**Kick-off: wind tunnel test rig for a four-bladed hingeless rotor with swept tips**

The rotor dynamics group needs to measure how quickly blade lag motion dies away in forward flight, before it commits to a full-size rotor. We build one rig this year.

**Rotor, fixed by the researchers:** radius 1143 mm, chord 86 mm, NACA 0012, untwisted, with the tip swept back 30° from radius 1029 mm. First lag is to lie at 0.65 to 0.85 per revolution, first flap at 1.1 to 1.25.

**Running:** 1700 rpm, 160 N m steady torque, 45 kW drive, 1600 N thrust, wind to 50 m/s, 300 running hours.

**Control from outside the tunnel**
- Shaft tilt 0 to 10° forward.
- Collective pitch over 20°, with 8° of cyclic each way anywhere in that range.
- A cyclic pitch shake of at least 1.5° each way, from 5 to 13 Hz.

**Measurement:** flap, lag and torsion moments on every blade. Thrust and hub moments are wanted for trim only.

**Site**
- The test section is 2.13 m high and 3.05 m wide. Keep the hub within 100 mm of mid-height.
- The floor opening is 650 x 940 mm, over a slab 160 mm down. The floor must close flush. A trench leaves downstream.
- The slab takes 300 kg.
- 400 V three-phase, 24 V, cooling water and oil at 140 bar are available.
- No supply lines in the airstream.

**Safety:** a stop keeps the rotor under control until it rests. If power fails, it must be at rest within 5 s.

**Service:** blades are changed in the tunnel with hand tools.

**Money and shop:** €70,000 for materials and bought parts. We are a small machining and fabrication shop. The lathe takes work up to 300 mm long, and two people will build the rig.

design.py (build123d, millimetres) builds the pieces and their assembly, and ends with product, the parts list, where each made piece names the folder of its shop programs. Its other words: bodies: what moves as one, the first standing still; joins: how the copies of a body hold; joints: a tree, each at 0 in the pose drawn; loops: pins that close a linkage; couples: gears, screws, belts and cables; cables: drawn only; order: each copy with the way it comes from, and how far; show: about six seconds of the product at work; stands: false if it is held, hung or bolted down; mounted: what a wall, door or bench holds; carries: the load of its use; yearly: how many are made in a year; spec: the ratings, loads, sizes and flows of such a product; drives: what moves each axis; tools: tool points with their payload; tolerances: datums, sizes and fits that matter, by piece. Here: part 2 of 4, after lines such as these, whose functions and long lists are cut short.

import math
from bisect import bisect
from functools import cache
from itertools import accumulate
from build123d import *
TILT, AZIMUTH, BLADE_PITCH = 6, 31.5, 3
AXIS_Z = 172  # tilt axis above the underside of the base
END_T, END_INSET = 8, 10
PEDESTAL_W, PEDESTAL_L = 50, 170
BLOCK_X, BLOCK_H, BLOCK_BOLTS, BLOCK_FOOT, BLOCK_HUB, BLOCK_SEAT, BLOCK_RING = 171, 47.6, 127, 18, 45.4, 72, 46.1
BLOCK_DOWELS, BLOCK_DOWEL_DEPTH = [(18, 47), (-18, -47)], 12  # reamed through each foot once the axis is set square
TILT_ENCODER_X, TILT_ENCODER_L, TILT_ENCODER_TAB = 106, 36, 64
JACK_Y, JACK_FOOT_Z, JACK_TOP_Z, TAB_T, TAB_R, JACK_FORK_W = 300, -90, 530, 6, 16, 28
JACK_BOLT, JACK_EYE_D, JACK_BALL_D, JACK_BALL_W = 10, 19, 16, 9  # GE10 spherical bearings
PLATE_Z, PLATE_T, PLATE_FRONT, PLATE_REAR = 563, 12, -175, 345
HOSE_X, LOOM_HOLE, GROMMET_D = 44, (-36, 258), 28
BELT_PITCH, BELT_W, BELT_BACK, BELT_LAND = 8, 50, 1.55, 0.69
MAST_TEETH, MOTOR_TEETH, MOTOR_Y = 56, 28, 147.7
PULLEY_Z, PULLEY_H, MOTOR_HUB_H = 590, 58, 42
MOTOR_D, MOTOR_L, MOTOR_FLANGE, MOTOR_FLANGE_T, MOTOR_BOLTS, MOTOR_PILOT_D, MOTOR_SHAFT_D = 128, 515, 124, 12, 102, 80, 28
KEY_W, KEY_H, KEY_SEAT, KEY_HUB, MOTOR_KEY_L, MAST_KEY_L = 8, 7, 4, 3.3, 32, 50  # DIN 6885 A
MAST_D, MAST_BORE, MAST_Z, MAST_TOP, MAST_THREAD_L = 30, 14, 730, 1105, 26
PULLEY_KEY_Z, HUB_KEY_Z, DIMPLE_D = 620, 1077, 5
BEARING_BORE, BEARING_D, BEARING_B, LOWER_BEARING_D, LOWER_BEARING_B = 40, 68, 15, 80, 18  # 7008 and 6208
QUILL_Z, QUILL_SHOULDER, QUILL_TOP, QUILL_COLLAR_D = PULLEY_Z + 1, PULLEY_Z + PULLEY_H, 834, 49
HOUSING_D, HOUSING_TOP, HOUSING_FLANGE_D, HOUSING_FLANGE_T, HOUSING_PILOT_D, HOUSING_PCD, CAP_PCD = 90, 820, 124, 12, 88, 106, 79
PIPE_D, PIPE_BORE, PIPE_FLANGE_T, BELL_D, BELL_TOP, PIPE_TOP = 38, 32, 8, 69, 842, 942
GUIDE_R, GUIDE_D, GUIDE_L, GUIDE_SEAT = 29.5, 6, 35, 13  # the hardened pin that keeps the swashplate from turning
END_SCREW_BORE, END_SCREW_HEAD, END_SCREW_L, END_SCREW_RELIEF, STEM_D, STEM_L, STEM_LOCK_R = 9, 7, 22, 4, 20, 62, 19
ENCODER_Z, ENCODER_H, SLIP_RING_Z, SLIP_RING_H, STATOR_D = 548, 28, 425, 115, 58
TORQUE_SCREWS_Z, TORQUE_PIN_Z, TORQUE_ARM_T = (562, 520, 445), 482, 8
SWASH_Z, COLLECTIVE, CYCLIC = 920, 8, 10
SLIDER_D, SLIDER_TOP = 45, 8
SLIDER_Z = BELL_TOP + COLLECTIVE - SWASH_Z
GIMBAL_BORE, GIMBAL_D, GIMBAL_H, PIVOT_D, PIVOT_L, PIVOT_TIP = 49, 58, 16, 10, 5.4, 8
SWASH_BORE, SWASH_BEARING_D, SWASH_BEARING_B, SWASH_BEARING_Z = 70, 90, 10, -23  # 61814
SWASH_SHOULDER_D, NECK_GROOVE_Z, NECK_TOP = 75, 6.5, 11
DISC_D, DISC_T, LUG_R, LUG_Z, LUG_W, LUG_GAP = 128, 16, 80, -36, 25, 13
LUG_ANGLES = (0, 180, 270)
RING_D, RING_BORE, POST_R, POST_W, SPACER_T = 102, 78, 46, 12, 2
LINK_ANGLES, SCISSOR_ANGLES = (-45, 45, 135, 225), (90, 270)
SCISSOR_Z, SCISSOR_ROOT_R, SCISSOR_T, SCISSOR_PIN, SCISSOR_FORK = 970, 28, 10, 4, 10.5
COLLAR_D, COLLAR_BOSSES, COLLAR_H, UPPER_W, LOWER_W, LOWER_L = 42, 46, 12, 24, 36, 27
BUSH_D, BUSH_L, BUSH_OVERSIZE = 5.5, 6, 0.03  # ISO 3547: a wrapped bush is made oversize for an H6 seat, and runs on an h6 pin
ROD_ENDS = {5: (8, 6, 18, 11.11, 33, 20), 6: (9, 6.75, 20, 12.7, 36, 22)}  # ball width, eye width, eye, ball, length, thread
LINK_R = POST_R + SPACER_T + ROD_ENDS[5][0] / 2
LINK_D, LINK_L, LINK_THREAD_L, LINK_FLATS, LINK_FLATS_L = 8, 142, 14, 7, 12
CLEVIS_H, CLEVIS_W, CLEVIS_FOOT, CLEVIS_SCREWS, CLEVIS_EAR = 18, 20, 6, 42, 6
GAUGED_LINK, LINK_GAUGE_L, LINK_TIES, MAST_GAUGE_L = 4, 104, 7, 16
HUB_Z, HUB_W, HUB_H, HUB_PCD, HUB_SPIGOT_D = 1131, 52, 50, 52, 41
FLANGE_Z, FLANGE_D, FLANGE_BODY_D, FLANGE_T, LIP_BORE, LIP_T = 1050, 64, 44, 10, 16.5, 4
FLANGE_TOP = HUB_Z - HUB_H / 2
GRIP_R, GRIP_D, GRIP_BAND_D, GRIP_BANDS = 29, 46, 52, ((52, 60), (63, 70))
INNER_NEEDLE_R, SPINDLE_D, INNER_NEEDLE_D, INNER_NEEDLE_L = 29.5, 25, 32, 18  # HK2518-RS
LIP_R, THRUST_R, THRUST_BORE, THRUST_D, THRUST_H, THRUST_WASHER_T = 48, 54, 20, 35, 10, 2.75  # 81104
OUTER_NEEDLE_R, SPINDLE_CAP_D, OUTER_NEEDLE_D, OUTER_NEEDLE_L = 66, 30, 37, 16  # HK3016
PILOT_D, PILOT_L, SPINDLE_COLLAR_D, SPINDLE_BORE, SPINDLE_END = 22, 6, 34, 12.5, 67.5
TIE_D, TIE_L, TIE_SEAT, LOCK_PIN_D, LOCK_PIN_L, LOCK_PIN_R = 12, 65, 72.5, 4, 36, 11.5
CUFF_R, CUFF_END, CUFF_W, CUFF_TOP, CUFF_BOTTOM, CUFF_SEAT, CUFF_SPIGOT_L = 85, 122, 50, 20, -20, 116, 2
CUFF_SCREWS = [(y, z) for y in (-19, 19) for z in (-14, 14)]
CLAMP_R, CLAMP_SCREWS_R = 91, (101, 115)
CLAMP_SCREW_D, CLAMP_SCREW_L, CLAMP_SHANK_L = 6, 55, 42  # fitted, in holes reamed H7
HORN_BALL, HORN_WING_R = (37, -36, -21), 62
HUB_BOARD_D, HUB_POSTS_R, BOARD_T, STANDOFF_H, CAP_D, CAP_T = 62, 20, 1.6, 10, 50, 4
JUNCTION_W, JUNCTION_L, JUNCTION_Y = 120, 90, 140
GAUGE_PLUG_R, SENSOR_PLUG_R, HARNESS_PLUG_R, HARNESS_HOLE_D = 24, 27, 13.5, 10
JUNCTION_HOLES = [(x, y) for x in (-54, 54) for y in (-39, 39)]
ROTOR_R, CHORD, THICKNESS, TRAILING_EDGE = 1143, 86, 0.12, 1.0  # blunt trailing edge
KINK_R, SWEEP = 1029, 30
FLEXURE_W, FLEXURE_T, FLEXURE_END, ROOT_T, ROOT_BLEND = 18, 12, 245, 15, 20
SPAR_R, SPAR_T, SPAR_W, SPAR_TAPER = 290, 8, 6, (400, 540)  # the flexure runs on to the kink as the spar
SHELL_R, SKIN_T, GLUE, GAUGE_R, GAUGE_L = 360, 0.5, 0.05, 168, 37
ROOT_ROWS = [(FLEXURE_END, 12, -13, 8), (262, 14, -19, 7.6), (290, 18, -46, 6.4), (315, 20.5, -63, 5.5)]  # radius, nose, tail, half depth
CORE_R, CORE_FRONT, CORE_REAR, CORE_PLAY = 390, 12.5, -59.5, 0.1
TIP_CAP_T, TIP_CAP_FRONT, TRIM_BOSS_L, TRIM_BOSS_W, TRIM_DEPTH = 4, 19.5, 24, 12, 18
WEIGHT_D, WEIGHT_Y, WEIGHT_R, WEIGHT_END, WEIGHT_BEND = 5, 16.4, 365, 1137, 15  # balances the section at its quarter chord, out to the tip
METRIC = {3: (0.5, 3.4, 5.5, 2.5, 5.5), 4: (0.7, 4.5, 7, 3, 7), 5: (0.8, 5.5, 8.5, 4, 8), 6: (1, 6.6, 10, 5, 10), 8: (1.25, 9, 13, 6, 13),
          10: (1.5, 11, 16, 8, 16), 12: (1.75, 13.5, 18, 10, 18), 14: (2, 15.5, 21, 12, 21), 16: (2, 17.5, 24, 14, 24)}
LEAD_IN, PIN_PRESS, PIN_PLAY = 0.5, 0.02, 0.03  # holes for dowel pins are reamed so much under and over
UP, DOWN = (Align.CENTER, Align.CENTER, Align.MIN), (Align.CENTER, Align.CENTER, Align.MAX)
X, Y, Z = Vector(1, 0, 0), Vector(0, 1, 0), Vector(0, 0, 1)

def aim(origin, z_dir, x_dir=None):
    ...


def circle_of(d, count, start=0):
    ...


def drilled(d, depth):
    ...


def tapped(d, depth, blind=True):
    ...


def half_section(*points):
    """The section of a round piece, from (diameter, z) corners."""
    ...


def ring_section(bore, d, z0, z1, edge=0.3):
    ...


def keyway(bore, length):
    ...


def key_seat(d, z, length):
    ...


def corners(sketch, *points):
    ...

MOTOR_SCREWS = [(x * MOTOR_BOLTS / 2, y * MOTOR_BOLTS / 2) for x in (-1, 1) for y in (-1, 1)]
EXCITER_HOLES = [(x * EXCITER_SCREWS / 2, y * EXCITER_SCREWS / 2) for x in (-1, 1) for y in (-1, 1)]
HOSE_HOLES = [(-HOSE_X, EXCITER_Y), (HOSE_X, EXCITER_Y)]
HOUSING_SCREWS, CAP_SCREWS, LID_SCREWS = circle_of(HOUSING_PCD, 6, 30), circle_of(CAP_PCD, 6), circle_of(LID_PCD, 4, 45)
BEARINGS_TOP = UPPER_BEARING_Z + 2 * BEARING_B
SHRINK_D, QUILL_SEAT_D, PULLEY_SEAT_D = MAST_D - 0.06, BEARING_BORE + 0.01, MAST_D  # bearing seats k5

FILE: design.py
def make_mast():
    with BuildPart() as mast:
        Cylinder(MAST_D / 2, MAST_TOP - MAST_Z, align=UP)
        Cylinder(MAST_BORE / 2, MAST_TOP - MAST_Z, align=UP, mode=Mode.SUBTRACT)
        with Locations((0, 0, MAST_TOP - MAST_Z)):
            tapped(16, MAST_THREAD_L, blind=False)
        extrude(key_seat(MAST_D, HUB_KEY_Z - MAST_Z, MAST_KEY_L), KEY_H, mode=Mode.SUBTRACT)
        with Locations(*[aim(way * MAST_D / 2 + Z * (SCISSOR_Z - MAST_Z), way) for way in (X, -X)]):  # the collar's screws seat here, and clock it to the hub's key
            Cone(0, DIMPLE_D / 2, DIMPLE_D / 2, align=DOWN, mode=Mode.SUBTRACT)
    return mast.part


def end_screw(head_d, flats, stem):
    """A hollow M16 screw for the mast's ends; the harness runs through it."""
    top = END_SCREW_HEAD + stem
    crown = [(STEM_D, END_SCREW_HEAD), (STEM_D, top - 0.5), (STEM_D - 1, top)] if stem else []
    with BuildPart() as screw:
        revolve(half_section((END_SCREW_BORE, -END_SCREW_L), (13, -END_SCREW_L), (16, 1.5 - END_SCREW_L), (16, -END_SCREW_RELIEF), (13, -END_SCREW_RELIEF),
                             (13, 0), (head_d, 0), (head_d, END_SCREW_HEAD - 0.5), (head_d - 1, END_SCREW_HEAD), *crown, (END_SCREW_BORE, top)))
        Box(flats, 2 * head_d, 4 * (top + END_SCREW_L), mode=Mode.INTERSECT)
    return screw.part


def make_hub_screw():
    return end_screw(39, 34, 0)


def make_slip_ring_stem():
    with BuildPart() as stem:
        add(end_screw(46, 36, STEM_L))
        with Locations((0, STEM_LOCK_R, END_SCREW_HEAD)):
            tapped(4, END_SCREW_HEAD, blind=False)
    return stem.part


def make_torque_arm():
    with BuildPart() as arm:
        with BuildSketch():
            with Locations((0, (TORQUE_SCREWS_Z[0] + TORQUE_SCREWS_Z[-1]) / 2 - TORQUE_PIN_Z)):
                RectangleRounded(22, TORQUE_SCREWS_Z[0] - TORQUE_SCREWS_Z[-1] + 18, 4)
            SlotOverall(14, 6.4, rotation=90, mode=Mode.SUBTRACT)
        extrude(amount=TORQUE_ARM_T)
        with Locations(*[(0, z - TORQUE_PIN_Z, TORQUE_ARM_T) for z in TORQUE_SCREWS_Z]):
            drilled(METRIC[4][1], TORQUE_ARM_T)
    return arm.part


STOP_RING_Z, SPIRAL_T = SWASH_Z + SLIDER_TOP + COLLECTIVE, 1.5


def make_standpipe():
    bell, groove, top, pipe, pilot = BELL_TOP - HOUSING_TOP, STOP_RING_Z - HOUSING_TOP, PIPE_TOP - HOUSING_TOP, PIPE_D - 0.05, BEARING_D - 0.03
    nose, roof = BEARINGS_TOP - HOUSING_TOP, QUILL_TOP + 1 - HOUSING_TOP
    with BuildPart() as standpipe:
        revolve(half_section((60, nose), (pilot - 1, nose), (pilot, nose + 0.5), (pilot, 0), (HOUSING_D, 0), (HOUSING_D, PIPE_FLANGE_T - 0.5), (HOUSING_D - 1, PIPE_FLANGE_T),
                             (BELL_D, PIPE_FLANGE_T), (BELL_D, bell - 0.5), (BELL_D - 1, bell), (pipe, bell), (pipe, groove), (36, groove), (36, groove + 1.6), (pipe, groove + 1.6),
                             (pipe, top - 1), (pipe - 1, top), (PIPE_BORE, top), (PIPE_BORE, roof), (50, roof), (50, 0), (60, 0)))
        with Locations(*[(x, y, PIPE_FLANGE_T) for x, y in CAP_SCREWS]):
            drilled(METRIC[5][1], PIPE_FLANGE_T)
        with Locations((0, GUIDE_R, bell)):
            drilled(GUIDE_D - PIN_PRESS, GUIDE_SEAT)
    return standpipe.part


# ---------------------------------------------------------------- swashplate

def make_slider():
    with BuildPart() as slider:
        revolve(half_section((PIPE_D + 1.2, SLIDER_Z), (BELL_D - 1, SLIDER_Z), (BELL_D, SLIDER_Z + 0.5), (BELL_D, SLIDER_Z + 6), (SLIDER_D, SLIDER_Z + 6), (SLIDER_D, SLIDER_TOP - 0.5),
                             (SLIDER_D - 1, SLIDER_TOP), (PIPE_D + 0.6, SLIDER_TOP), (PIPE_D, SLIDER_TOP - 0.3), (PIPE_D, SLIDER_Z + 0.6)))
        with Locations((0, GUIDE_R, SLIDER_Z + 6)):
            drilled(GUIDE_D + 0.1, 6)
        with Locations(*[aim(way * SLIDER_D / 2, way) for way in (X, -X)]):
            drilled(PIVOT_TIP, 5)
    return slider.part


def make_gimbal_ring():
    with BuildPart() as ring:
        revolve(ring_section(GIMBAL_BORE, GIMBAL_D, -GIMBAL_H / 2, GIMBAL_H / 2, 0.5))
        for d, way in ((PIVOT_D, X), (PIVOT_TIP, Y)):
            with Locations(*[aim(w * GIMBAL_D / 2, w) for w in (way, -way)]):
                drilled(d, 6)
    return ring.part


def make_gimbal_pin():
    tip, body = PIVOT_TIP - 0.04, PIVOT_D + 0.04
    with BuildPart() as pin:
        revolve(half_section((0, -3), (tip - 0.6, -3), (tip, -2.7), (tip, 0), (body - 0.6, 0), (body, 0.5), (body, PIVOT_L), (0, PIVOT_L)))
    return pin.part


SWASH_BEARING_TOP, INNER_SEAT_D, OUTER_SEAT_D = SWASH_BEARING_Z + SWASH_BEARING_B, SWASH_BORE + 0.02, SWASH_BEARING_D - 0.03


def fixed_ring_section(d):
    low, high, neck = LUG_Z - DISC_T / 2, LUG_Z + DISC_T / 2, SWASH_BORE - 0.2
    return half_section((72, low), (d, low), (d, high), (SWASH_SHOULDER_D, high), (SWASH_SHOULDER_D, SWASH_BEARING_Z), (INNER_SEAT_D, SWASH_BEARING_Z),
                        (INNER_SEAT_D, SWASH_BEARING_TOP - LEAD_IN), (neck, SWASH_BEARING_TOP), (neck, NECK_GROOVE_Z), (67.6, NECK_GROOVE_Z), (67.6, NECK_GROOVE_Z + 1.6),
                        (neck, NECK_GROOVE_Z + 1.6), (neck, NECK_TOP - 1), (SWASH_BORE - 2, NECK_TOP), (61, NECK_TOP), (61, high + 4))


def make_fixed_ring():
    tip = LUG_R + DISC_T / 2
    with BuildPart() as ring:
        with BuildSketch(Plane.XY.offset(LUG_Z - DISC_T / 2)) as outline:
            Circle(DISC_D / 2)
            for angle in LUG_ANGLES:
                with Locations(Rot(0, 0, angle) * Pos(tip / 2, 0)):
                    Rectangle(tip, LUG_W)
            fillet([v for v in outline.vertices() if abs(Vector(v).length - DISC_D / 2) < 0.1], 8)
            for angle in LUG_ANGLES:
                with Locations(Rot(0, 0, angle) * Pos(LUG_R + 7, 0)):
                    RectangleRounded(40, LUG_GAP, 5.5, mode=Mode.SUBTRACT)
            Circle(DISC_D / 2 - 12, mode=Mode.SUBTRACT)
        extrude(amount=DISC_T)
        fillet([e for e in ring.edges().filter_by(Plane.XY) if max(abs(e.center().X), abs(e.center().Y)) > tip - 0.1], 6)
        revolve(fixed_ring_section(DISC_D - 20))
        with Locations(*[Rot(0, 0, angle) * aim((LUG_R, LUG_W / 2, LUG_Z), Y) for angle in LUG_ANGLES]):
            drilled(6.1, LUG_W)
        with Locations(*[aim(way * SWASH_BORE / 2, way) for way in (Y, -Y)]):
            drilled(PIVOT_D, 6)
    return ring.part


def make_swash_spacer():  # holds the bearing down, and closes the holes of the outer gimbal pins
    with BuildPart() as spacer:
        revolve(ring_section(SWASH_BORE, SWASH_SHOULDER_D, 0, NECK_GROOVE_Z - SWASH_BEARING_TOP))
    return spacer.part


RING_TOP, POST_TOP = -10, 6


def rotating_ring_section(posts):
    low = SWASH_BEARING_Z - 4
    crown = [(2 * POST_R + 2, RING_TOP), (2 * POST_R + 2, POST_TOP), (RING_BORE, POST_TOP)] if posts else [(RING_BORE, RING_TOP)]
    return half_section((OUTER_SEAT_D + 1, low), (RING_D - 1, low), (RING_D, low + 0.5), (RING_D, RING_TOP - 0.5), (RING_D - 1, RING_TOP), *crown, (RING_BORE, SWASH_BEARING_TOP + 0.6),
                        (85, SWASH_BEARING_TOP + 0.6), (85, SWASH_BEARING_TOP), (OUTER_SEAT_D, SWASH_BEARING_TOP), (OUTER_SEAT_D, SWASH_BEARING_Z), (93, SWASH_BEARING_Z),
                        (93, SWASH_BEARING_Z - 1.6), (OUTER_SEAT_D, SWASH_BEARING_Z - 1.6), (OUTER_SEAT_D, low + 0.5))


def make_rotating_ring():
    with BuildPart() as ring:
        revolve(rotating_ring_section(posts=False))
        with BuildSketch(Plane.XY.offset(RING_TOP)):
            for angle in LINK_ANGLES + SCISSOR_ANGLES:
                with Locations(Rot(0, 0, angle) * Pos(POST_R - 5, 0)):
                    Rectangle(10, POST_W)
            Circle(RING_BORE / 2, mode=Mode.SUBTRACT)
        extrude(amount=POST_TOP - RING_TOP)
        with Locations(*[Rot(0, 0, angle) * aim((POST_R, 0, 0), X) for angle in LINK_ANGLES + SCISSOR_ANGLES]):
            tapped(5, 9, blind=False)
    return ring.part


def make_scissor_collar():
    reach = SCISSOR_ROOT_R + SCISSOR_T / 2
    with BuildPart() as collar:
        with BuildSketch() as outline:
            Circle(COLLAR_D / 2)
            Rectangle(POST_W, 2 * reach)
            Rectangle(COLLAR_BOSSES, POST_W)
            fillet([v for v in outline.vertices() if abs(Vector(v).length - COLLAR_D / 2) < 0.1], 2.6)
            Circle(MAST_D / 2 + 0.015, mode=Mode.SUBTRACT)
        extrude(amount=COLLAR_H / 2, both=True)
        chamfer(collar.edges().filter_by(GeomType.CIRCLE).filter_by(lambda e: abs(e.radius - MAST_D / 2) < 0.1), LEAD_IN)
        with Locations(*[aim((POST_W / 2, y, 0), X) for y in (-SCISSOR_ROOT_R, SCISSOR_ROOT_R)]):
            drilled(BUSH_D, POST_W)
        with Locations(*[aim(way * COLLAR_BOSSES / 2, way) for way in (X, -X)]):
            tapped(6, 9, blind=False)
    return collar.part


UPPER_L = LINK_R - SCISSOR_ROOT_R


def make_upper_scissor():
    with BuildPart() as link:
        with BuildSketch(Plane.XZ):
            with Locations((UPPER_L / 2, 0)):
                SlotCenterToCenter(UPPER_L, SCISSOR_T)
        extrude(amount=UPPER_W / 2, both=True)
        with BuildSketch():
            RectangleRounded(2 * SCISSOR_FORK, POST_W + 0.1, 2.6)
        extrude(amount=SCISSOR_T, both=True, mode=Mode.SUBTRACT)
        for x, d in ((0, SCISSOR_PIN - PIN_PRESS), (UPPER_L, BUSH_D)):
            with Locations(aim((x, UPPER_W / 2, 0), Y)):
                drilled(d, UPPER_W)
    return link.part


def make_lower_scissor():
    with BuildPart() as link:
        with BuildSketch():
            Polygon((-SCISSOR_T / 2, -LOWER_W / 2), (SCISSOR_FORK, -LOWER_W / 2), (LOWER_L, -5), (LOWER_L, 5), (SCISSOR_FORK, LOWER_W / 2), (-SCISSOR_T / 2, LOWER_W / 2), align=None)
            RectangleRounded(2 * SCISSOR_FORK, UPPER_W + 0.1, 2.6, mode=Mode.SUBTRACT)
        extrude(amount=SCISSOR_T / 2, both=True)
        fillet(link.edges().filter_by(Axis.Y).group_by(Axis.X)[0], 4)
        with Locations(aim((0, LOWER_W / 2, 0), Y)):
            drilled(SCISSOR_PIN - PIN_PRESS, LOWER_W)
        with Locations(aim((LOWER_L, 0, 0), X)):
            tapped(5, 12)
    return link.part


def make_pitch_link():  # a turnbuckle, left-hand at the top: a turn of it tracks the blade by 2.5 degrees
    with BuildPart() as link:
        revolve(half_section((0, -LINK_L / 2), (LINK_D - 0.6, -LINK_L / 2), (LINK_D, 0.3 - LINK_L / 2), (LINK_D, LINK_L / 2 - 0.3), (LINK_D - 0.6, LINK_L / 2), (0, LINK_L / 2)))
        with Locations(*[aim(way * LINK_L / 2, way) for way in (Z, -Z)]):
            tapped(5, LINK_THREAD_L)
        with PolarLocations((LINK_FLATS + LINK_D) / 2, 2):
            Box(LINK_D, LINK_D, LINK_FLATS_L, mode=Mode.SUBTRACT)
    return link.part


CLEVIS_GAP = ROD_ENDS[6][0] + 0.1
CLEVIS_OUTSIDE = CLEVIS_GAP + 2 * CLEVIS_EAR


def make_actuator_clevis():
    foot, top = CLEVIS_SCREWS / 2 + 6, CLEVIS_H + 8
    with BuildPart() as clevis:
        Box(CLEVIS_W, 2 * foot, CLEVIS_FOOT, align=UP)
        Box(CLEVIS_W, CLEVIS_OUTSIDE, top, align=UP)
        with Locations((0, 0, CLEVIS_FOOT)):
            Box(CLEVIS_W, CLEVIS_GAP, top, align=UP, mode=Mode.SUBTRACT)
        fillet(clevis.edges().filter_by(Axis.Y).group_by(Axis.Z)[-1], 6)
        with Locations(aim((0, CLEVIS_OUTSIDE / 2, CLEVIS_H), Y)):
            drilled(6.1, CLEVIS_OUTSIDE)
        with Locations(*[(0, y * CLEVIS_SCREWS / 2, CLEVIS_FOOT) for y in (-1, 1)]):
            drilled(METRIC[5][1], CLEVIS_FOOT)
    return clevis.part


# ---------------------------------------------------------------- hub

HUB_BOLTS, HUB_POSTS = circle_of(HUB_PCD, 4, 45), circle_of(2 * HUB_POSTS_R, 4)
HUB_DOWELS, LOCK_PINS = circle_of(HUB_PCD, 2, 29), circle_of(2 * LOCK_PIN_R, 4)
SPIGOT_H = MAST_TOP + LIP_T - FLANGE_TOP
SPIGOT_ROOM = SPIGOT_H + END_SCREW_HEAD + 1


def make_hub_flange():  # the hub screw clamps its lip on the mast's end
    low, bore, spigot, lip = FLANGE_Z - FLANGE_TOP, MAST_D + 0.02, HUB_SPIGOT_D - 0.1, MAST_TOP - FLANGE_TOP
    with BuildPart() as flange:
        revolve(half_section((bore + 2, low), (FLANGE_BODY_D - 4, low), (FLANGE_BODY_D, low + 2), (FLANGE_BODY_D, -FLANGE_T), (FLANGE_D - 2, -FLANGE_T), (FLANGE_D, 1 - FLANGE_T),
                             (FLANGE_D, 0), (spigot, 0), (spigot, SPIGOT_H - 0.5), (spigot - 1, SPIGOT_H), (LIP_BORE, SPIGOT_H), (LIP_BORE, lip),
                             (MAST_D + 1, lip), (MAST_D + 1, lip - 2), (bore, lip - 2), (bore, low + 1)))
        keyway(MAST_D, -low)
        with Locations(*HUB_BOLTS):
            tapped(6, FLANGE_T, blind=False)
        with Locations(*HUB_DOWELS):
            drilled(4 - PIN_PRESS, 7)
    return flange.part


def make_hub_centre():
    with BuildPart() as hub:
        with BuildSketch():
            Circle(FLANGE_D / 2 + 2)
            Rectangle(HUB_W, HUB_W, mode=Mode.INTERSECT)
            Circle(MAST_BORE / 2, mode=Mode.SUBTRACT)
        extrude(amount=HUB_H / 2, both=True)
        with Locations(aim((0, 0, -HUB_H / 2), -Z)):
            drilled(HUB_SPIGOT_D, SPIGOT_ROOM)
        with Locations(*[aim((x, y, -HUB_H / 2), -Z) for x, y in HUB_DOWELS]):
            drilled(4 + PIN_PLAY, 6)
        with Locations(*[(x, y, HUB_H / 2) for x, y in HUB_BOLTS]):
            drilled(METRIC[6][1], HUB_H)
            drilled(11, 9)
        with Locations(*[(x, y, HUB_H / 2) for x, y in HUB_POSTS]):
            tapped(3, 8)
        with Locations(*[(x, y, HUB_H / 2) for x, y in LOCK_PINS]):
            drilled(LOCK_PIN_D, HUB_H)
        with Locations(*[aim(way * HUB_W / 2, way) for way in (X, Y, -X, -Y)]):
            CounterSinkHole((PILOT_D + 0.01) / 2, (PILOT_D + 0.01) / 2 + LEAD_IN, PILOT_L + 0.5, counter_sink_angle=90)
            tapped(TIE_D, HUB_W / 2, blind=False)
    return hub.part


SPINDLE_COLLAR, JOURNAL_END, JOURNAL_D, CAP_JOURNAL_D = GRIP_R - 0.3 - HUB_W / 2, LIP_R - 0.4 - HUB_W / 2, SPINDLE_D - 0.01, SPINDLE_CAP_D - 0.01
INNER_SEAT, OUTER_SEAT, THRUST_SEAT_D = INNER_NEEDLE_D - 0.03, OUTER_NEEDLE_D - 0.03, THRUST_BORE - 0.02
CAP_R, CAP_END, FLANGE_R = THRUST_R + THRUST_H, CUFF_R - CUFF_SPIGOT_L - 0.5, GRIP_BANDS[1][1]


def make_pitch_spindle():  # its pilot locates it in the hub, and the tie bolt clamps it there with 55 kN
    collar, end, pilot = SPINDLE_COLLAR, SPINDLE_END - HUB_W / 2, PILOT_D - 0.02
    with BuildPart() as spindle:
        revolve(half_section((SPINDLE_BORE, -PILOT_L), (pilot - 1, -PILOT_L), (pilot, 0.5 - PILOT_L), (pilot, 0), (SPINDLE_COLLAR_D, 0), (SPINDLE_COLLAR_D, collar), (JOURNAL_D, collar),
                             (JOURNAL_D, JOURNAL_END - 0.3), (JOURNAL_D - 0.6, JOURNAL_END), (THRUST_SEAT_D, JOURNAL_END), (THRUST_SEAT_D, end - 0.5), (THRUST_SEAT_D - 1, end), (SPINDLE_BORE, end)))
        for d, end, radius in ((JOURNAL_D, 0, 0.8), (THRUST_SEAT_D, 0, 0.8), (pilot, -1, 0.5)):
            fillet(spindle.edges().filter_by(GeomType.CIRCLE).filter_by(lambda e: abs(e.radius - d / 2) < 0.001).sort_by(Axis.Z)[end], radius)
    return spindle.part


def make_spindle_cap():  # backs the thrust bearing, and is the journal of the outer needles
    floor, seat, end, recess, room = SPINDLE_END - CAP_R, TIE_SEAT - CAP_R, CAP_END - CAP_R, THRUST_BORE + 0.01, METRIC[TIE_D][2] + 1
    with BuildPart() as cap:
        revolve(half_section((recess + 0.6, 0), (CAP_JOURNAL_D - 1, 0), (CAP_JOURNAL_D, 0.8), (CAP_JOURNAL_D, end - 0.5), (CAP_JOURNAL_D - 1, end), (room, end), (room, seat),
                             (METRIC[TIE_D][1], seat), (METRIC[TIE_D][1], floor), (recess, floor), (recess, 0.3)))
        rims = cap.edges().filter_by(GeomType.CIRCLE)
        fillet([e for d, z in ((recess, floor), (room, seat)) for e in rims if abs(e.radius - d / 2) < 0.001 and abs(e.arc_center.Z - z) < 0.001], 0.5)
    return cap.part


def housing_flange():
    with BuildSketch() as outline:
        RectangleRounded(CUFF_W, CUFF_TOP - CUFF_BOTTOM, 3)
        Circle(GRIP_D / 2)
        fillet([v for v in outline.vertices() if abs(Vector(v).length - GRIP_D / 2) < 0.01 and abs(v.Y) < CUFF_TOP + 0.01 and abs(v.X) < GRIP_D / 2 - 1], 5.2)
    return outline.sketch


def pitch_housing_section(flange_d):
    lip, thrust, stop, end, room, (first, second) = LIP_R, THRUST_R, OUTER_NEEDLE_R, CUFF_R, THRUST_D + 0.2, GRIP_BANDS
    return half_section(*[(d, r - GRIP_R) for d, r in (
        (INNER_NEEDLE_D + 1, GRIP_R), (GRIP_D - 6, GRIP_R), (GRIP_D, GRIP_R + 3), (GRIP_D, first[0]), (GRIP_BAND_D, first[0]), (GRIP_BAND_D, first[1]), (GRIP_D, first[1]),
        (GRIP_D, second[0]), (GRIP_BAND_D, second[0]), (GRIP_BAND_D, FLANGE_R), (flange_d, FLANGE_R), (flange_d, end), (OUTER_NEEDLE_D + 1, end), (OUTER_SEAT, end - 0.5), (OUTER_SEAT, stop),
        (room, stop), (room, thrust), (THRUST_BORE + 1, thrust), (THRUST_BORE + 1, lip), (INNER_SEAT, lip), (INNER_SEAT, GRIP_R + 0.5))])


def make_pitch_housing():  # packed with grease between the inner cup's seal and the cuff, which closes its outer end
    with BuildPart() as housing:
        revolve(pitch_housing_section(GRIP_D - 2))
        with BuildSketch(Plane.XY.offset(FLANGE_R - GRIP_R)):
            add(housing_flange())
            Circle(GRIP_D / 2 - 2, mode=Mode.SUBTRACT)
        extrude(amount=CUFF_R - FLANGE_R)
        with Locations(*[(y, z, CUFF_R - GRIP_R) for y, z in CUFF_SCREWS]):
            tapped(5, 10.5)
    return housing.part


HORN_FACE = HORN_BALL[0] + ROD_ENDS[5][0] / 2 + SPACER_T


def make_cuff():
    side, (_, y, z) = CUFF_W / 2, HORN_BALL
    with BuildSketch() as outline:
        Polygon((side, CUFF_BOTTOM), (side, CUFF_TOP), (-side, CUFF_TOP), (y, 8), (y - 7, -8), (y - 7, z - 7), (y + 3, z - 7), (6 - side, CUFF_BOTTOM), align=None)
        fillet(corners(outline, (y - 7, z - 7)), 6.9)
        fillet(corners(outline, (6 - side, CUFF_BOTTOM)), 10)
        fillet(corners(outline, (side, CUFF_BOTTOM), (side, CUFF_TOP)), 3)
        fillet(corners(outline, (-side, CUFF_TOP), (y, 8), (y - 7, -8), (y + 3, z - 7)), 5)
    with BuildPart() as cuff:
        extrude(Plane.YZ.offset(CUFF_R) * outline.sketch, CUFF_END - CUFF_R, dir=X)
        with BuildSketch(Plane.YZ.offset(CUFF_R)):  # the wing reaches back beside the housing
            add(outline.sketch)
            with Locations((y, 0)):
                Rectangle(14, CUFF_W + 20, mode=Mode.INTERSECT)
        extrude(amount=CUFF_R - HORN_WING_R, dir=-X)
        with Locations(aim((HORN_FACE, y, z), X)):
            Cylinder(6.5, HORN_WING_R - HORN_FACE, align=UP)
        with Locations(aim((CUFF_R, 0, 0), -X)):
            Cylinder(OUTER_SEAT / 2 - 0.02, CUFF_SPIGOT_L, align=UP)
            Cylinder(SPINDLE_CAP_D / 2 + 0.5, CUFF_SPIGOT_L, align=UP, mode=Mode.SUBTRACT)
        with BuildSketch(Plane.XY.offset(-ROOT_T / 2)):
            with Locations((CUFF_END, 0)):
                RectangleRounded(2 * (CUFF_END - CLAMP_R + 3.5), FLEXURE_W + 0.1, 3.2)
        extrude(amount=CUFF_W, mode=Mode.SUBTRACT)
        with Locations(*[aim((CUFF_END, *p), X) for p in CUFF_SCREWS]):
            drilled(METRIC[5][1], CUFF_END - CUFF_R)
            drilled(9.5, CUFF_END - CUFF_SEAT)
        with Locations(*[(r, 0, -ROOT_T / 2) for r in CLAMP_SCREWS_R]):
            drilled(CLAMP_SCREW_D, -CUFF_BOTTOM)
        with Locations(aim((HORN_FACE, y, z), -X)):
            tapped(5, 12)
    return cuff.part


def make_clamp_plate():
    with BuildPart() as plate:
        with Locations(((CLAMP_R + CUFF_END) / 2, 0)):
            Box(CUFF_END - CLAMP_R, FLEXURE_W - 0.2, CUFF_TOP - ROOT_T / 2, align=DOWN)
        with Locations(*[(r, 0) for r in CLAMP_SCREWS_R]):
            drilled(CLAMP_SCREW_D, CUFF_TOP)
    return plate.part


def make_hub_board():
    with BuildPart() as board:
        with BuildSketch():
            Circle(HUB_BOARD_D / 2)
            Circle(HARNESS_HOLE_D / 2, mode=Mode.SUBTRACT)
            with Locations(*HUB_POSTS):
                Circle(1.6, mode=Mode.SUBTRACT)
        extrude(amount=BOARD_T)
    return board.part


def make_hub_cap():
    with BuildPart() as cap:
        with BuildSketch():
            Circle(CAP_D / 2)
            with Locations(*HUB_POSTS):
                Circle(METRIC[3][1] / 2, mode=Mode.SUBTRACT)
        extrude(amount=CAP_T)
        with Locations((0, 0, CAP_T)):
            tapped(4, CAP_T, blind=False)
    return cap.part


def make_junction_board():
    with BuildPart() as board:
        with BuildSketch():
            Rectangle(JUNCTION_W, JUNCTION_L)
            with Locations(*JUNCTION_HOLES):
                Circle(1.6, mode=Mode.SUBTRACT)
        extrude(amount=BOARD_T)
    return board.part

# ---------------------------------------------------------------- blade: x along the span, y toward the leading edge

NOSE_Y, TAIL_Y = CHORD / 4, -3 * CHORD / 4


def half_depth(s):
    """Half the depth of the section at the share s of its chord."""
    naca = 5 * THICKNESS * CHORD * (0.2969 * s ** 0.5 - 0.126 * s - 0.3516 * s ** 2 + 0.2843 * s ** 3 - 0.1036 * s ** 4)
    return naca + TRAILING_EDGE / 2 * s ** 2


def swept(r):
    return -max(r - KINK_R, 0) * math.tan(math.radians(SWEEP))


def skin_line(r, inset=0.0, last=1.0):
    """The upper surface, so far inside the outline, from the nose to a share of the chord."""
    points = []
    for s in (last * (1 - math.cos(math.pi * k / 24)) / 2 for k in range(25)):
        outward = Vector(0, half_depth(s + 1e-6) - half_depth(s), CHORD * 1e-6).normalized() if s else Y
        points.append(Vector(r, NOSE_Y - CHORD * s + swept(r), half_depth(s)) - outward * inset)
    return Edge.make_spline(points, parameters=list(range(25)))


def along_span(section, start, end):
    """A solid that follows the sweep, from a function that gives its section at a radius."""
    return Solid.make_loft([Wire(section(r)) for r in ([start, KINK_R, end] if start < KINK_R < end else [start, end])], ruled=True)


def room_in_skins(start, end):
    def section(r):
        upper = skin_line(r, SKIN_T + GLUE, 0.96)
        lower = upper.mirror(Plane.XY)
        return [upper, Edge.make_line(upper @ 1, lower @ 1), lower]

    return along_span(section, start, end)


def make_upper_shell():
    def section(r):
        outer, inner = skin_line(r), skin_line(r, SKIN_T)
        return [outer, Edge.make_line(outer @ 1, inner @ 1), inner, Edge.make_line(inner @ 0, outer @ 0)]

    with BuildPart() as shell:
        add(along_span(section, SHELL_R, ROTOR_R))
    return shell.part


def make_lower_shell():
    return mirror(make_upper_shell(), Plane.XY)


SPAR_EDGE = [(CLAMP_R, -FLEXURE_W / 2), (SPAR_TAPER[0], -FLEXURE_W / 2), (SPAR_TAPER[1], FLEXURE_W / 2 - SPAR_W), (KINK_R, FLEXURE_W / 2 - SPAR_W)]
TIP_CAP_R, TRIM_Y = ROTOR_R - TIP_CAP_T, swept(ROTOR_R)


def on_sweep(*points):
    return [(r, y + swept(r)) for r, y in points]


def trim_boss(play=0.0):
    with BuildSketch() as boss:
        with Locations((ROTOR_R, TRIM_Y)):
            RectangleRounded(2 * (TRIM_BOSS_L + play), TRIM_BOSS_W + 2 * play, 3.2 + play)
    return boss.sketch


def core_plan():
    start, end, tip = CORE_R + CORE_PLAY, TIP_CAP_R - CORE_PLAY, KINK_R + CORE_PLAY
    spar = [(min(max(r, start) + CORE_PLAY, tip), y - GLUE) for r, y in SPAR_EDGE[1:]]
    with BuildSketch() as plan:
        Polygon((start, spar[0][1]), *on_sweep((start, CORE_REAR), (KINK_R, CORE_REAR), (end, CORE_REAR), (end, CORE_FRONT), (tip, CORE_FRONT)), *spar[::-1], align=None)
        add(trim_boss(CORE_PLAY), mode=Mode.SUBTRACT)
    return plan.sketch


def make_upper_core():
    with BuildPart() as core:
        extrude(core_plan(), CHORD, dir=Z)
        add(room_in_skins(SHELL_R, ROTOR_R), mode=Mode.INTERSECT)
    return core.part


def make_lower_core():
    return mirror(make_upper_core(), Plane.XY)


def make_tip_cap():  # the length of its trim screw balances the rotor, by 1 g a blade either way
    with BuildSketch() as plan:
        Polygon(*on_sweep((TIP_CAP_R, CORE_REAR), (ROTOR_R, CORE_REAR), (ROTOR_R, TIP_CAP_FRONT), (TIP_CAP_R, TIP_CAP_FRONT)), align=None)
        add(trim_boss())
    with BuildPart() as cap:
        extrude(plan.sketch, CHORD, both=True)
        add(room_in_skins(KINK_R, ROTOR_R), mode=Mode.INTERSECT)
        with Locations(aim((ROTOR_R, TRIM_Y, 0), X)):  # printed at its core size, and tapped M5
            drilled(5 - METRIC[5][0], TRIM_DEPTH + 3)
    return cap.part


BEND_LEG = WEIGHT_BEND * math.tan(math.radians(SWEEP / 2))


def make_nose_weight():  # the four are cut to match their blades within 1 g
    with BuildPart() as weight:
        with BuildLine() as path:
            FilletPolyline(*on_sweep((WEIGHT_R, WEIGHT_Y), (KINK_R, WEIGHT_Y), (WEIGHT_END, WEIGHT_Y)), radius=WEIGHT_BEND)
        with BuildSketch(Plane((WEIGHT_R, WEIGHT_Y, 0), z_dir=X)):
            Circle(WEIGHT_D / 2)
        sweep(path=path.line)
    return weight.part


def flexure_side(play=0.0):
    rows = [(CLAMP_R, ROOT_T), (CUFF_END + 1, ROOT_T), (CUFF_END + 1 + ROOT_BLEND, FLEXURE_T), (FLEXURE_END + 5, FLEXURE_T), (SPAR_R, SPAR_T), (KINK_R, SPAR_T)]
    with BuildSketch() as side:
        Polygon(*[(r, -t / 2 - play) for r, t in rows], *[(r, t / 2 + play) for r, t in rows[::-1]], align=None)
        fillet(corners(side, *[(r, way * t / 2) for r, t in (rows[2], rows[4]) for way in (1, -1)]), 200)
    return Plane.XZ * side.sketch


def make_flexure():  # its lengthwise fibres run unbroken from the clamp bolts to the kink
    with BuildPart() as flexure:
        with BuildSketch():
            Polygon(*SPAR_EDGE, (KINK_R, FLEXURE_W / 2), (CLAMP_R, FLEXURE_W / 2), align=None)
        extrude(amount=ROOT_T, both=True)
        extrude(flexure_side(), FLEXURE_W, both=True, mode=Mode.INTERSECT)
        with Locations(*[(r, 0, ROOT_T / 2) for r in CLAMP_SCREWS_R]):
            drilled(CLAMP_SCREW_D, ROOT_T)
    return flexure.part


def make_root_fairing():
    def section_at(r, nose, tail, half):
        blunt = max(0, 1 - (r - FLEXURE_END) / (ROOT_ROWS[-1][0] - FLEXURE_END)) ** 1.5  # from a rounded box to the aerofoil
        shares = [(1 - math.cos(math.pi * k / 24)) / 2 for k in range(25)]
        depth = [half * (blunt * (1 - abs(2 * s - 1) ** 5) ** 0.3 + (1 - blunt) * half_depth(s) / half_depth(0.3)) + blunt * s * s for s in shares]
        upper, lower = (Edge.make_spline([(r, nose + (tail - nose) * s, side * z) for s, z in zip(shares, depth)], parameters=list(range(25))) for side in (1, -1))
        return Face(Wire([upper, Edge.make_line(upper @ 1, lower @ 1), lower]))

    with BuildPart() as spigot:  # passes the twist from the shells to the fairing
        with Locations((SHELL_R - 1, CORE_REAR)):
            Box(CORE_R - SHELL_R + 1, -FLEXURE_W / 2 - 0.1 - CORE_REAR, CHORD, align=(Align.MIN, Align.MIN, Align.CENTER))
        add(room_in_skins(SHELL_R - 2, CORE_R + 1), mode=Mode.INTERSECT)
    with BuildPart() as fairing:
        loft([section_at(*row) for row in [*ROOT_ROWS, (335, NOSE_Y, TAIL_Y, half_depth(0.3) + 0.1), (SHELL_R, NOSE_Y, TAIL_Y, half_depth(0.3))]])
        add(spigot.part)
        extrude(flexure_side(0.1), FLEXURE_W / 2 + 0.1, both=True, mode=Mode.SUBTRACT)
    return fairing.part


# ---------------------------------------------------------------- standard parts

BOSS_L = 8


def hex_socket(across, z, depth):
    with BuildSketch(Plane.XY.offset(z)) as socket:
        RegularPolygon(across / 2, 6, major_radius=False)
    extrude(socket.sketch, -depth, mode=Mode.SUBTRACT)


def hexagon(across, z, height):
    with BuildSketch(Plane.XY.offset(z)) as outline:
        RegularPolygon(across / 2, 6, major_radius=False)
    extrude(outline.sketch, height)


@cache
def make_cap_screw(d, length):  # ISO 4762
    head = METRIC[d][2]
    with BuildPart() as screw:
        revolve(half_section((0, -length), (d - 1, -length), (d, 0.5 - length), (d, 0), (head, 0), (head, 0.9 * d), (head - 0.2 * d, d), (0, d)))
        hex_socket(METRIC[d][3], d, 0.55 * d)
    return screw.part


@cache
def make_countersunk_screw(d, length):  # ISO 10642
    with BuildPart() as screw:
        revolve(half_section((0, -length), (d - 1, -length), (d, 0.5 - length), (d, -0.62 * d), (2.24 * d, 0), (0, 0)))
        hex_socket(METRIC[d][3] - 1, 0, 0.4 * d)
    return screw.part


@cache
def make_button_screw(d, length):  # ISO 7380
    with BuildPart() as screw:
        revolve(half_section((0, -length), (d - 0.9, -length), (d, 0.45 - length), (d, 0), (1.9 * d, 0), (1.9 * d, 0.08 * d), (1.7 * d, 0.23 * d), (0.8 * d, 0.55 * d), (0, 0.55 * d)))
        hex_socket(METRIC[d][3] - 0.5, 0.55 * d, 0.33 * d)
    return screw.part


def make_hexagon_bolt(d, length):  # ISO 4017
    with BuildPart() as bolt:
        Cylinder(d / 2, length, align=DOWN)
        hexagon(METRIC[d][4], 0, round(0.625 * d, 1))
    return bolt.part


def make_set_screw(d, length):  # ISO 4026
    with BuildPart() as screw:
        revolve(half_section((0, -length), (d - 1.5, -length), (d, 0.75 - length), (d, 0), (0, 0)))
        hex_socket(d / 2, 0, d / 2)
    return screw.part


@cache
def make_nut(d, height):
    with BuildPart() as nut:
        hexagon(METRIC[d][4], 0, height)
        Cylinder(d / 2, height, align=UP, mode=Mode.SUBTRACT)
    return nut.part


def make_cone_screw(d, length):  # ISO 4027
    flat = d / 4
    with BuildPart() as screw:
        revolve(half_section((0, -length), (flat, -length), (d, (d - flat) / 2 - length), (d, 0), (0, 0)))
        hex_socket(d / 2, 0, d / 2)
    return screw.part


def make_tie_bolt():  # its cross hole is drilled through the hub's once it is tight
    with BuildPart() as bolt:
        add(make_cap_screw(TIE_D, TIE_L))
        with Locations(aim((0, TIE_D / 2, LOCK_PIN_R - TIE_SEAT), Y)):
            drilled(LOCK_PIN_D, TIE_D)
    return bolt.part


def make_clamp_screw():  # its plain shank carries the blade's pull, and its thread starts below the cuff
    with BuildPart() as screw:
        add(make_cap_screw(CLAMP_SCREW_D, CLAMP_SCREW_L))
        drilled(CLAMP_SCREW_D, CLAMP_SHANK_L)
        Cylinder((CLAMP_SCREW_D - 0.02) / 2, CLAMP_SHANK_L, align=DOWN)
    return screw.part


def make_lock_nut(d, flats_h, height):  # ISO 7040
    with BuildPart() as nut:
        add(make_nut(d, flats_h))
        revolve(half_section((d, flats_h), (0.94 * METRIC[d][4], flats_h), (0.8 * METRIC[d][4], height), (d, height)))
    return nut.part


def make_shaft_hub(bore, d, height, screw=4, z=3, angles=(0,)):
    """The turning ring of a bearing insert or an encoder, with set screws near its lower end."""
    with BuildPart() as hub:
        revolve(ring_section(bore, d, 0, height, 0.3))
        with Locations(*[Rot(0, 0, angle) * aim((d / 2, 0, z), X) for angle in angles]):
            drilled(screw, d / 2)
    return hub.part


@cache
def make_ring(bore, d, height, edge=0.1):
    """A washer, spacer, retaining ring or one ring of a bearing."""
    with BuildPart() as ring:
        revolve(ring_section(bore, d, 0, height, edge))
    return ring.part


@cache
def make_dowel(d, length):  # ISO 2338 and 8734
    with BuildPart() as dowel:
        revolve(half_section((0, 0), (0.8 * d, 0), (d, 0.1 * d), (d, length - 0.1 * d), (0.8 * d, length), (0, length)))
    return dowel.part


def make_floating_ring(outer):
    with BuildPart() as ring:
        add(make_ring(60, LOWER_BEARING_D, LOWER_BEARING_B, 1) if outer else make_ring(BEARING_BORE, 59.9, LOWER_BEARING_B, 1))
        with Locations((0, 0, LOWER_BEARING_B / 2)):
            Torus(30, 6 if outer else 5.95, mode=Mode.SUBTRACT if outer else Mode.ADD)
    return ring.part


def make_key(length):
    with BuildPart() as key:
        extrude(key_seat(2 * KEY_SEAT, 0, length), KEY_H)
    return key.part


TERMINAL_T, TERMINAL_MOUTH = 2, (24, 0, 3.75)


def make_ring_terminal():  # 16 mm2, M6
    end, _, middle = TERMINAL_MOUTH
    with BuildPart() as terminal:
        with BuildSketch():
            Circle(6)
            Rectangle(end - 10, 7.5, align=(Align.MIN, Align.CENTER))
            Circle(3.2, mode=Mode.SUBTRACT)
        extrude(amount=TERMINAL_T)
        with Locations(aim(TERMINAL_MOUTH, X)):
            Cylinder(middle - 0.01, 14, align=DOWN)
            drilled(5.5, 11)
    return terminal.part


def make_standoff():
    with BuildPart() as standoff:
        hexagon(5.5, 0, STANDOFF_H)
        Cylinder(1.5, 6, align=DOWN)
        with Locations((0, 0, STANDOFF_H)):
            drilled(3, 7)
    return standoff.part


def make_bearing_nut():  # KM8, M40 x 1.5
    with BuildPart() as nut:
        revolve(half_section((BEARING_BORE, 0), (58, 0), (58, 6.7), (50, 9), (BEARING_BORE, 9)))
        with PolarLocations(29, 4):
            Box(5, 6, 18, mode=Mode.SUBTRACT)
    return nut.part


def eye(d):
    _, width, head, ball, _, _ = ROD_ENDS[d]
    with BuildPart() as ring:
        with Locations(Rot(90, 0, 0)):
            Cylinder(head / 2, width)
        chamfer(ring.edges().filter_by(GeomType.CIRCLE), 0.15 * width)
        with Locations(aim((0, width / 2, 0), Y), aim((0, -width / 2, 0), -Y)):
            drilled(0.7 * ball + 0.3 * head, 0.05 * width)
        Sphere(ball / 2 + 0.03, mode=Mode.SUBTRACT)
    return ring.part


@cache
def make_rod_end(d):
    _, _, head, ball, length, thread = ROD_ENDS[d]
    neck, pitch = -(ball + head) / 4, METRIC[d][0]
    with BuildPart() as body:
        add(eye(d))
        revolve(half_section((0, neck), (1.16 * d, neck), (1.12 * d, -head / 2 - pitch), (d, thread - length), (d, pitch - length), (d - 1.4 * pitch, -length), (0, -length)))
    return body.part


@cache
def make_rod_end_ball(d):
    width, _, _, ball, _, _ = ROD_ENDS[d]
    with BuildPart() as inner:
        Sphere(ball / 2)
        Box(ball, width, ball, mode=Mode.INTERSECT)
        with Locations(Rot(90, 0, 0)):
            Cylinder(d / 2, width, mode=Mode.SUBTRACT)
    return inner.part


def make_pillow_block():  # about the shaft, which lies along x
    with BuildPart() as housing:
        with BuildSketch(Plane.XY.offset(-BLOCK_H)):
            RectangleRounded(48, 167, 14)
            with Locations((0, -BLOCK_BOLTS / 2), (0, BLOCK_BOLTS / 2)):
                SlotOverall(21, 17, rotation=90, mode=Mode.SUBTRACT)
            with Locations(*BLOCK_DOWELS):
                Circle((6 + PIN_PLAY) / 2, mode=Mode.SUBTRACT)
        extrude(amount=BLOCK_FOOT)
        with BuildSketch(Plane.YZ):
            Circle(BLOCK_HUB)
            Polygon((-48, 9 - BLOCK_H), (48, 9 - BLOCK_H), (BLOCK_HUB, 0), (-BLOCK_HUB, 0), align=None)
        extrude(amount=10, both=True)
        with Locations(Rot(0, 90, 0)):
            Cylinder(BLOCK_HUB - 4, 33)
            Cylinder(BLOCK_RING / 2 + 0.05, 33, mode=Mode.SUBTRACT)
        with Locations(aim((16.5, 0, 0), X), aim((-16.5, 0, 0), -X)):
            drilled(BLOCK_SEAT - 8, 6)
        with Locations(Rot(-40, 0, 0) * Pos(0, 0, BLOCK_HUB - 1)):  # grease nipple
            Cylinder(3.5, 4, align=UP)
            Cylinder(2.2, 8, align=UP)
    return housing.part


@cache
def make_grommet():
    with BuildPart() as grommet:
        revolve(half_section((25, -2), (32, -2), (32, 0), (GROMMET_D, 0), (GROMMET_D, PLATE_T), (30, PLATE_T), (29, PLATE_T + 2), (25, PLATE_T + 2)))
    return grommet.part


def plug_boss(place, d=12):
    """The keyed round socket of a bought unit."""
    with Locations(place):
        Cylinder(d / 2, 2 * BOSS_L)


def make_socket(d):  # a socket or fluid coupling that screws into the panel
    with BuildPart() as socket:
        hexagon(d + 5, 0, 5)
        Cylinder(d / 2 + 1, 22, align=UP)
        Cylinder(d / 2, END_T + 14, align=DOWN)
        with Locations((0, 0, 22)):
            drilled(d - 5, 12)
    return socket.part


# ---------------------------------------------------------------- bought units

MOTOR_PORTS = [(36, -27), (36, -9), (36, 9), (36, 27), (-36, -24), (-36, 0), (-36, 24), (-12, -40)]


def make_motor_stator():  # flange face on z = 0
    with BuildPart() as motor:
        with BuildSketch():
            RectangleRounded(MOTOR_FLANGE, MOTOR_FLANGE, 10)
            Circle(MOTOR_PILOT_D / 2, mode=Mode.SUBTRACT)
            with Locations(*MOTOR_SCREWS):
                Circle(METRIC[8][1] / 2, mode=Mode.SUBTRACT)
        extrude(amount=-MOTOR_FLANGE_T)
        revolve(half_section((35.1, 4), (MOTOR_PILOT_D, 4), (MOTOR_PILOT_D, 0), (MOTOR_D - 8, 0), (MOTOR_D - 8, -40), (MOTOR_D, -44), (MOTOR_D, 50 - MOTOR_L), (MOTOR_D - 10, 45 - MOTOR_L),
                             (MOTOR_D - 10, -MOTOR_L), (0, -MOTOR_L), (0, 20 - MOTOR_L), (35.1, 20 - MOTOR_L), (35.1, 44 - MOTOR_L), (83, 44 - MOTOR_L), (83, -30), (35.1, -30)))
        with Locations(*[(x, y, -MOTOR_L) for x, y in MOTOR_PORTS]):  # glands and coolant nipples
            Cylinder(8, 12, align=DOWN)
    return motor.part


def make_motor_rotor():
    seat = PULLEY_Z - PLATE_Z
    with BuildPart() as rotor:
        revolve(half_section((0, 22 - MOTOR_L), (35, 22 - MOTOR_L), (35, 48 - MOTOR_L), (82, 48 - MOTOR_L), (82, -34), (35, -34), (35, seat), (MOTOR_SHAFT_D, seat),
                             (MOTOR_SHAFT_D, seat + MOTOR_HUB_H - 1), (0, seat + MOTOR_HUB_H - 1)))
        extrude(key_seat(MOTOR_SHAFT_D, seat + MOTOR_HUB_H / 2, MOTOR_KEY_L), KEY_H, mode=Mode.SUBTRACT)
        with Locations((0, 0, seat + MOTOR_HUB_H - 1)):
            drilled(8, 20)
    return rotor.part


def pitch_radius(teeth):
    return teeth * BELT_PITCH / (2 * math.pi)


def pulley(teeth, bore):
    tip = pitch_radius(teeth) - BELT_LAND
    with BuildPart() as wheel:
        with BuildSketch():
            Circle(tip)
            with PolarLocations(tip, teeth):
                Polygon((1, -3.5), (1, 3.5), (-2.2, 2.5), (-3.6, 1.2), (-3.6, -1.2), (-2.2, -2.5), align=None, mode=Mode.SUBTRACT)
            Circle(bore / 2, mode=Mode.SUBTRACT)
        extrude(amount=PULLEY_H)
        keyway(bore, PULLEY_H)
    return wheel.part


BELT_LEAN = math.asin((pitch_radius(MAST_TEETH) - pitch_radius(MOTOR_TEETH)) / MOTOR_Y)


def make_mast_pulley():
    with BuildPart() as wheel:
        add(pulley(MAST_TEETH, PULLEY_SEAT_D + 0.02))
        revolve(ring_section(124, 150, 0, 2))  # flange below
        for z0, z1 in ((-1, 22), (36, PULLEY_H + 1)):
            revolve(ring_section(56, 120, z0, z1, 1), mode=Mode.SUBTRACT)
    return wheel.part


def make_motor_pulley():
    with BuildPart() as wheel:
        add(pulley(MOTOR_TEETH, MOTOR_SHAFT_D + 0.02))
        revolve(ring_section(50, 78, PULLEY_H - 2, PULLEY_H))  # flange above
        with Locations((0, 0, PULLEY_H)):
            drilled(44, PULLEY_H - MOTOR_HUB_H)
    return wheel.part


def make_belt():
    with BuildPart() as belt:
        with BuildSketch():
            for out, mode in ((BELT_BACK, Mode.ADD), (-BELT_LAND, Mode.SUBTRACT)):
                r1, r2 = pitch_radius(MAST_TEETH) + out, pitch_radius(MOTOR_TEETH) + out
                a, b = (r1 * math.cos(BELT_LEAN), r1 * math.sin(BELT_LEAN)), (r2 * math.cos(BELT_LEAN), MOTOR_Y + r2 * math.sin(BELT_LEAN))
                with BuildLine():
                    Line(a, b)
                    ThreePointArc(b, (0, MOTOR_Y + r2), (-b[0], b[1]))
                    Line((-b[0], b[1]), (-a[0], a[1]))
                    ThreePointArc((-a[0], a[1]), (0, -r1), a)
                make_face(mode=mode)
        extrude(amount=BELT_W, dir=Z)
    return belt.part


def stator(bore, height, floor, screws_z):
    with BuildPart() as housing:
        Cylinder(STATOR_D / 2, height, align=UP)
        Box(20, STATOR_D / 2 + 2, height, align=(Align.CENTER, Align.MAX, Align.MIN))
        with Locations((0, 0, height)):
            drilled(bore + 0.1, height - floor)
        with Locations(*[aim((0, -STATOR_D / 2 - 2, z), -Y) for z in screws_z]):
            drilled(4, 10)
    return housing.part


def make_encoder_stator():
    return stator(32, ENCODER_H, 0, [TORQUE_SCREWS_Z[0] - ENCODER_Z])


def make_slip_ring_stator():
    return stator(36, SLIP_RING_H, 8, [z - SLIP_RING_Z for z in TORQUE_SCREWS_Z[1:]])


def make_slip_ring_rotor():
    with BuildPart() as rotor:
        revolve(half_section((0, 8.1), (36, 8.1), (36, SLIP_RING_H + 7), (STEM_D, SLIP_RING_H + 7), (STEM_D, STEM_END - SLIP_RING_Z), (12, STEM_END - SLIP_RING_Z), (12, 70), (0, 70)))
        with Locations(aim((18, 0, SLIP_RING_H + 4), X)):
            drilled(4, 18)
    return rotor.part


STEM_END = PULLEY_Z - END_SCREW_HEAD - STEM_L
SLEEVE_L = HUB_Z + HUB_H / 2 - STEM_END


def make_tilt_encoder_stator():  # along z; its leaf spring tether reaches the pedestal
    seat = BLOCK_X - PEDESTAL_W / 2 - TILT_ENCODER_X
    with BuildPart() as housing:
        revolve(half_section((44.1, 0), (56, 0), (56, 12), (64, 14), (64, TILT_ENCODER_L - 1), (62, TILT_ENCODER_L), (44.1, TILT_ENCODER_L)))
        with Locations((28, 0, TILT_ENCODER_L - 8)):
            Box(TILT_ENCODER_TAB - 20, 20, 0.5, align=(Align.MIN, Align.CENTER, Align.MIN))
        with Locations((TILT_ENCODER_TAB, 0, seat)):
            Box(16, 20, seat - TILT_ENCODER_L + 8, align=DOWN)
            drilled(METRIC[5][1], 20)
    return housing.part


JACK_FOOT, JACK_TOP = Vector(0, JACK_Y, AXIS_Z + JACK_FOOT_Z), Vector(0, JACK_Y, JACK_TOP_Z).rotate(Axis.X, TILT) + Z * AXIS_Z
JACK_TUBE, JACK_PLUG = 570, (-12, 48, 18)


def jack_fork():  # its bolt draws it tight on the bearing's ball
    Box(JACK_BALL_W + 0.04, 60, 2 * TAB_R + 3, mode=Mode.SUBTRACT)
    with Locations(aim((JACK_FORK_W, 0, 0), X)):
        drilled(JACK_BOLT + PIN_PLAY, 2 * JACK_FORK_W)


def make_jack_housing():  # lower pin at the origin
    with BuildPart() as housing:
        with Locations(Rot(0, 90, 0)):
            Cylinder(JACK_FORK_W / 2, JACK_FORK_W)
        Box(JACK_FORK_W, JACK_FORK_W, 18, align=UP)
        with BuildSketch(Plane.XY.offset(18)):
            with Locations((0, 23)):
                SlotOverall(98, 50, rotation=90)
        extrude(amount=42)
        with Locations((0, 0, 60)):
            Cylinder(19, JACK_TUBE - 60, align=UP)
            with Locations((0, 46, 0)):
                Cylinder(23, 92, align=UP)
        plug_boss(aim(JACK_PLUG, -Z))
        with Locations((0, 0, JACK_TUBE)):
            drilled(25.1, 260)
        jack_fork()
    return housing.part


def make_jack_rod():  # upper pin at the origin
    with BuildPart() as rod:
        with Locations(Rot(0, 90, 0)):
            Cylinder(JACK_FORK_W / 2, JACK_FORK_W)
        Box(JACK_FORK_W, JACK_FORK_W, 26, align=DOWN)
        Cylinder(12.5, 278, align=DOWN)
        jack_fork()
    return rod.part


def make_jack_eye():
    with BuildPart() as ring:
        revolve(ring_section(JACK_BOLT, JACK_EYE_D, -TAB_T / 2, TAB_T / 2))
        Sphere(JACK_BALL_D / 2 + 0.005, mode=Mode.SUBTRACT)
    return ring.part


def make_jack_ball():
    with BuildPart() as ball:
        Sphere(JACK_BALL_D / 2)
        Box(JACK_BALL_D, JACK_BALL_D, JACK_BALL_W, mode=Mode.INTERSECT)
        Cylinder(JACK_BOLT / 2, JACK_BALL_W, mode=Mode.SUBTRACT)
    return ball.part


ACTUATOR_TOP, ACTUATOR_PLUG, ROD_D, ROD_NOSE = 145, (0, 50, 110), 14, 24


def make_actuator_housing():  # lower eye at the origin
    with BuildPart() as housing:
        add(eye(6))
        with Locations((0, 0, 8.5)):
            Box(12, 5, 6, align=UP)
        with BuildSketch(Plane.XY.offset(14)):
            with Locations((0, 17.5)):
                RectangleRounded(32, 67, 6)
        extrude(amount=24)
        with BuildSketch(Plane.XY.offset(38)):
            RectangleRounded(30, 30, 5)
        extrude(amount=ACTUATOR_TOP - 38)
        with Locations((0, 35, 38)):  # motor, brake and encoder
            Cylinder(16, 90, align=UP)
        plug_boss(aim(ACTUATOR_PLUG, Y))
        with Locations((0, 0, ACTUATOR_TOP)):
            drilled(ROD_D + 0.1, 100)
    return housing.part


def make_actuator_rod():
    with BuildPart() as rod:
        Cylinder(ROD_D / 2, 105, align=DOWN)
        drilled(6, 16)
    return rod.part


EXCITER_H, EXCITER_PLATE = 78, 9
VALVE_X, VALVE_Z, FITTING_L, FITTING_THREAD_L = -HOSE_X, 34, 50, 10


def make_exciter_body():
    with BuildPart() as body:
        Box(40, 40, EXCITER_H, align=UP)
        with Locations((0, 0, VALVE_Z)):  # manifold, with the servo valve on one side and the shut-off valve on the other
            Box(2 * HOSE_X + 32, 32, 30, align=UP)
        with Locations(*[aim((x, 0, VALVE_Z), -Z) for x, _ in HOSE_HOLES]):
            drilled(12, FITTING_THREAD_L + 3)
        plug_boss(Pos(VALVE_X, 0, VALVE_Z + 30))
        with Locations((0, 0, EXCITER_H)):
            drilled(16.06, 55)
        with Locations(*[aim((x, y, 0), -Z) for x, y in EXCITER_HOLES]):
            drilled(5, 16)
    return body.part


def make_exciter_rod():  # its plate's face on z = 0
    with BuildPart() as rod:
        Box(CLEVIS_SCREWS + 12, CLEVIS_W, EXCITER_PLATE, align=DOWN)
        Cylinder(8, 62, align=DOWN)
        with Locations((-CLEVIS_SCREWS / 2, 0), (CLEVIS_SCREWS / 2, 0)):
            drilled(5, EXCITER_PLATE)
    return rod.part


def make_hose_fitting():  # stud, swivel nut and crimped ferrule; its shoulder on z = 0
    with BuildPart() as fitting:
        revolve(half_section((0, -FITTING_THREAD_L), (11, -FITTING_THREAD_L), (12, 0.5 - FITTING_THREAD_L), (12, 22), (14, 22), (14, FITTING_L), (0, FITTING_L)))
        hexagon(17, 0, 6)
        hexagon(17, 8, 14)
    return fitting.part


def make_link_gauge():  # a bridge and its lead, bound to the link by ties
    with BuildPart() as wrap:
        revolve(ring_section(LINK_D + 0.06, LINK_D + 2, -LINK_GAUGE_L / 2, LINK_GAUGE_L / 2))
        for k in range(LINK_TIES):
            z = (LINK_GAUGE_L - 6) * (k / (LINK_TIES - 1) - 0.5)
            revolve(ring_section(LINK_D + 1, LINK_D + 4.4, z - 1.25, z + 1.25, 0.4))
    return wrap.part


def make_strain_gauges():  # three bridges under a protective wrap
    with BuildPart() as wrap:
        with BuildSketch(Plane.YZ):
            RectangleRounded(FLEXURE_W + 2, FLEXURE_T + 2, 1.5)
            Rectangle(FLEXURE_W + 0.1, FLEXURE_T + 0.1, mode=Mode.SUBTRACT)
        extrude(amount=GAUGE_L)
    return wrap.part


def make_accelerometer():
    with BuildPart() as sensor:
        Box(17, 17, 16, align=UP)
        chamfer(sensor.edges(), 1)
        Cylinder(2, CAP_T, align=DOWN)
    return sensor.part


# ---------------------------------------------------------------- where the pieces lie

FRAME = Pos(0, 0, AXIS_Z) * Rot(TILT, 0, 0)
ROTOR = FRAME * Rot(0, 0, AZIMUTH)
SWASH, RING, HUB = FRAME * Pos(0, 0, SWASH_Z), ROTOR * Pos(0, 0, SWASH_Z), ROTOR * Pos(0, 0, HUB_Z)
MOTOR = FRAME * Pos(0, MOTOR_Y, PLATE_Z)
ARMS = [HUB * Rot(0, 0, 90 * k) for k in range(4)]
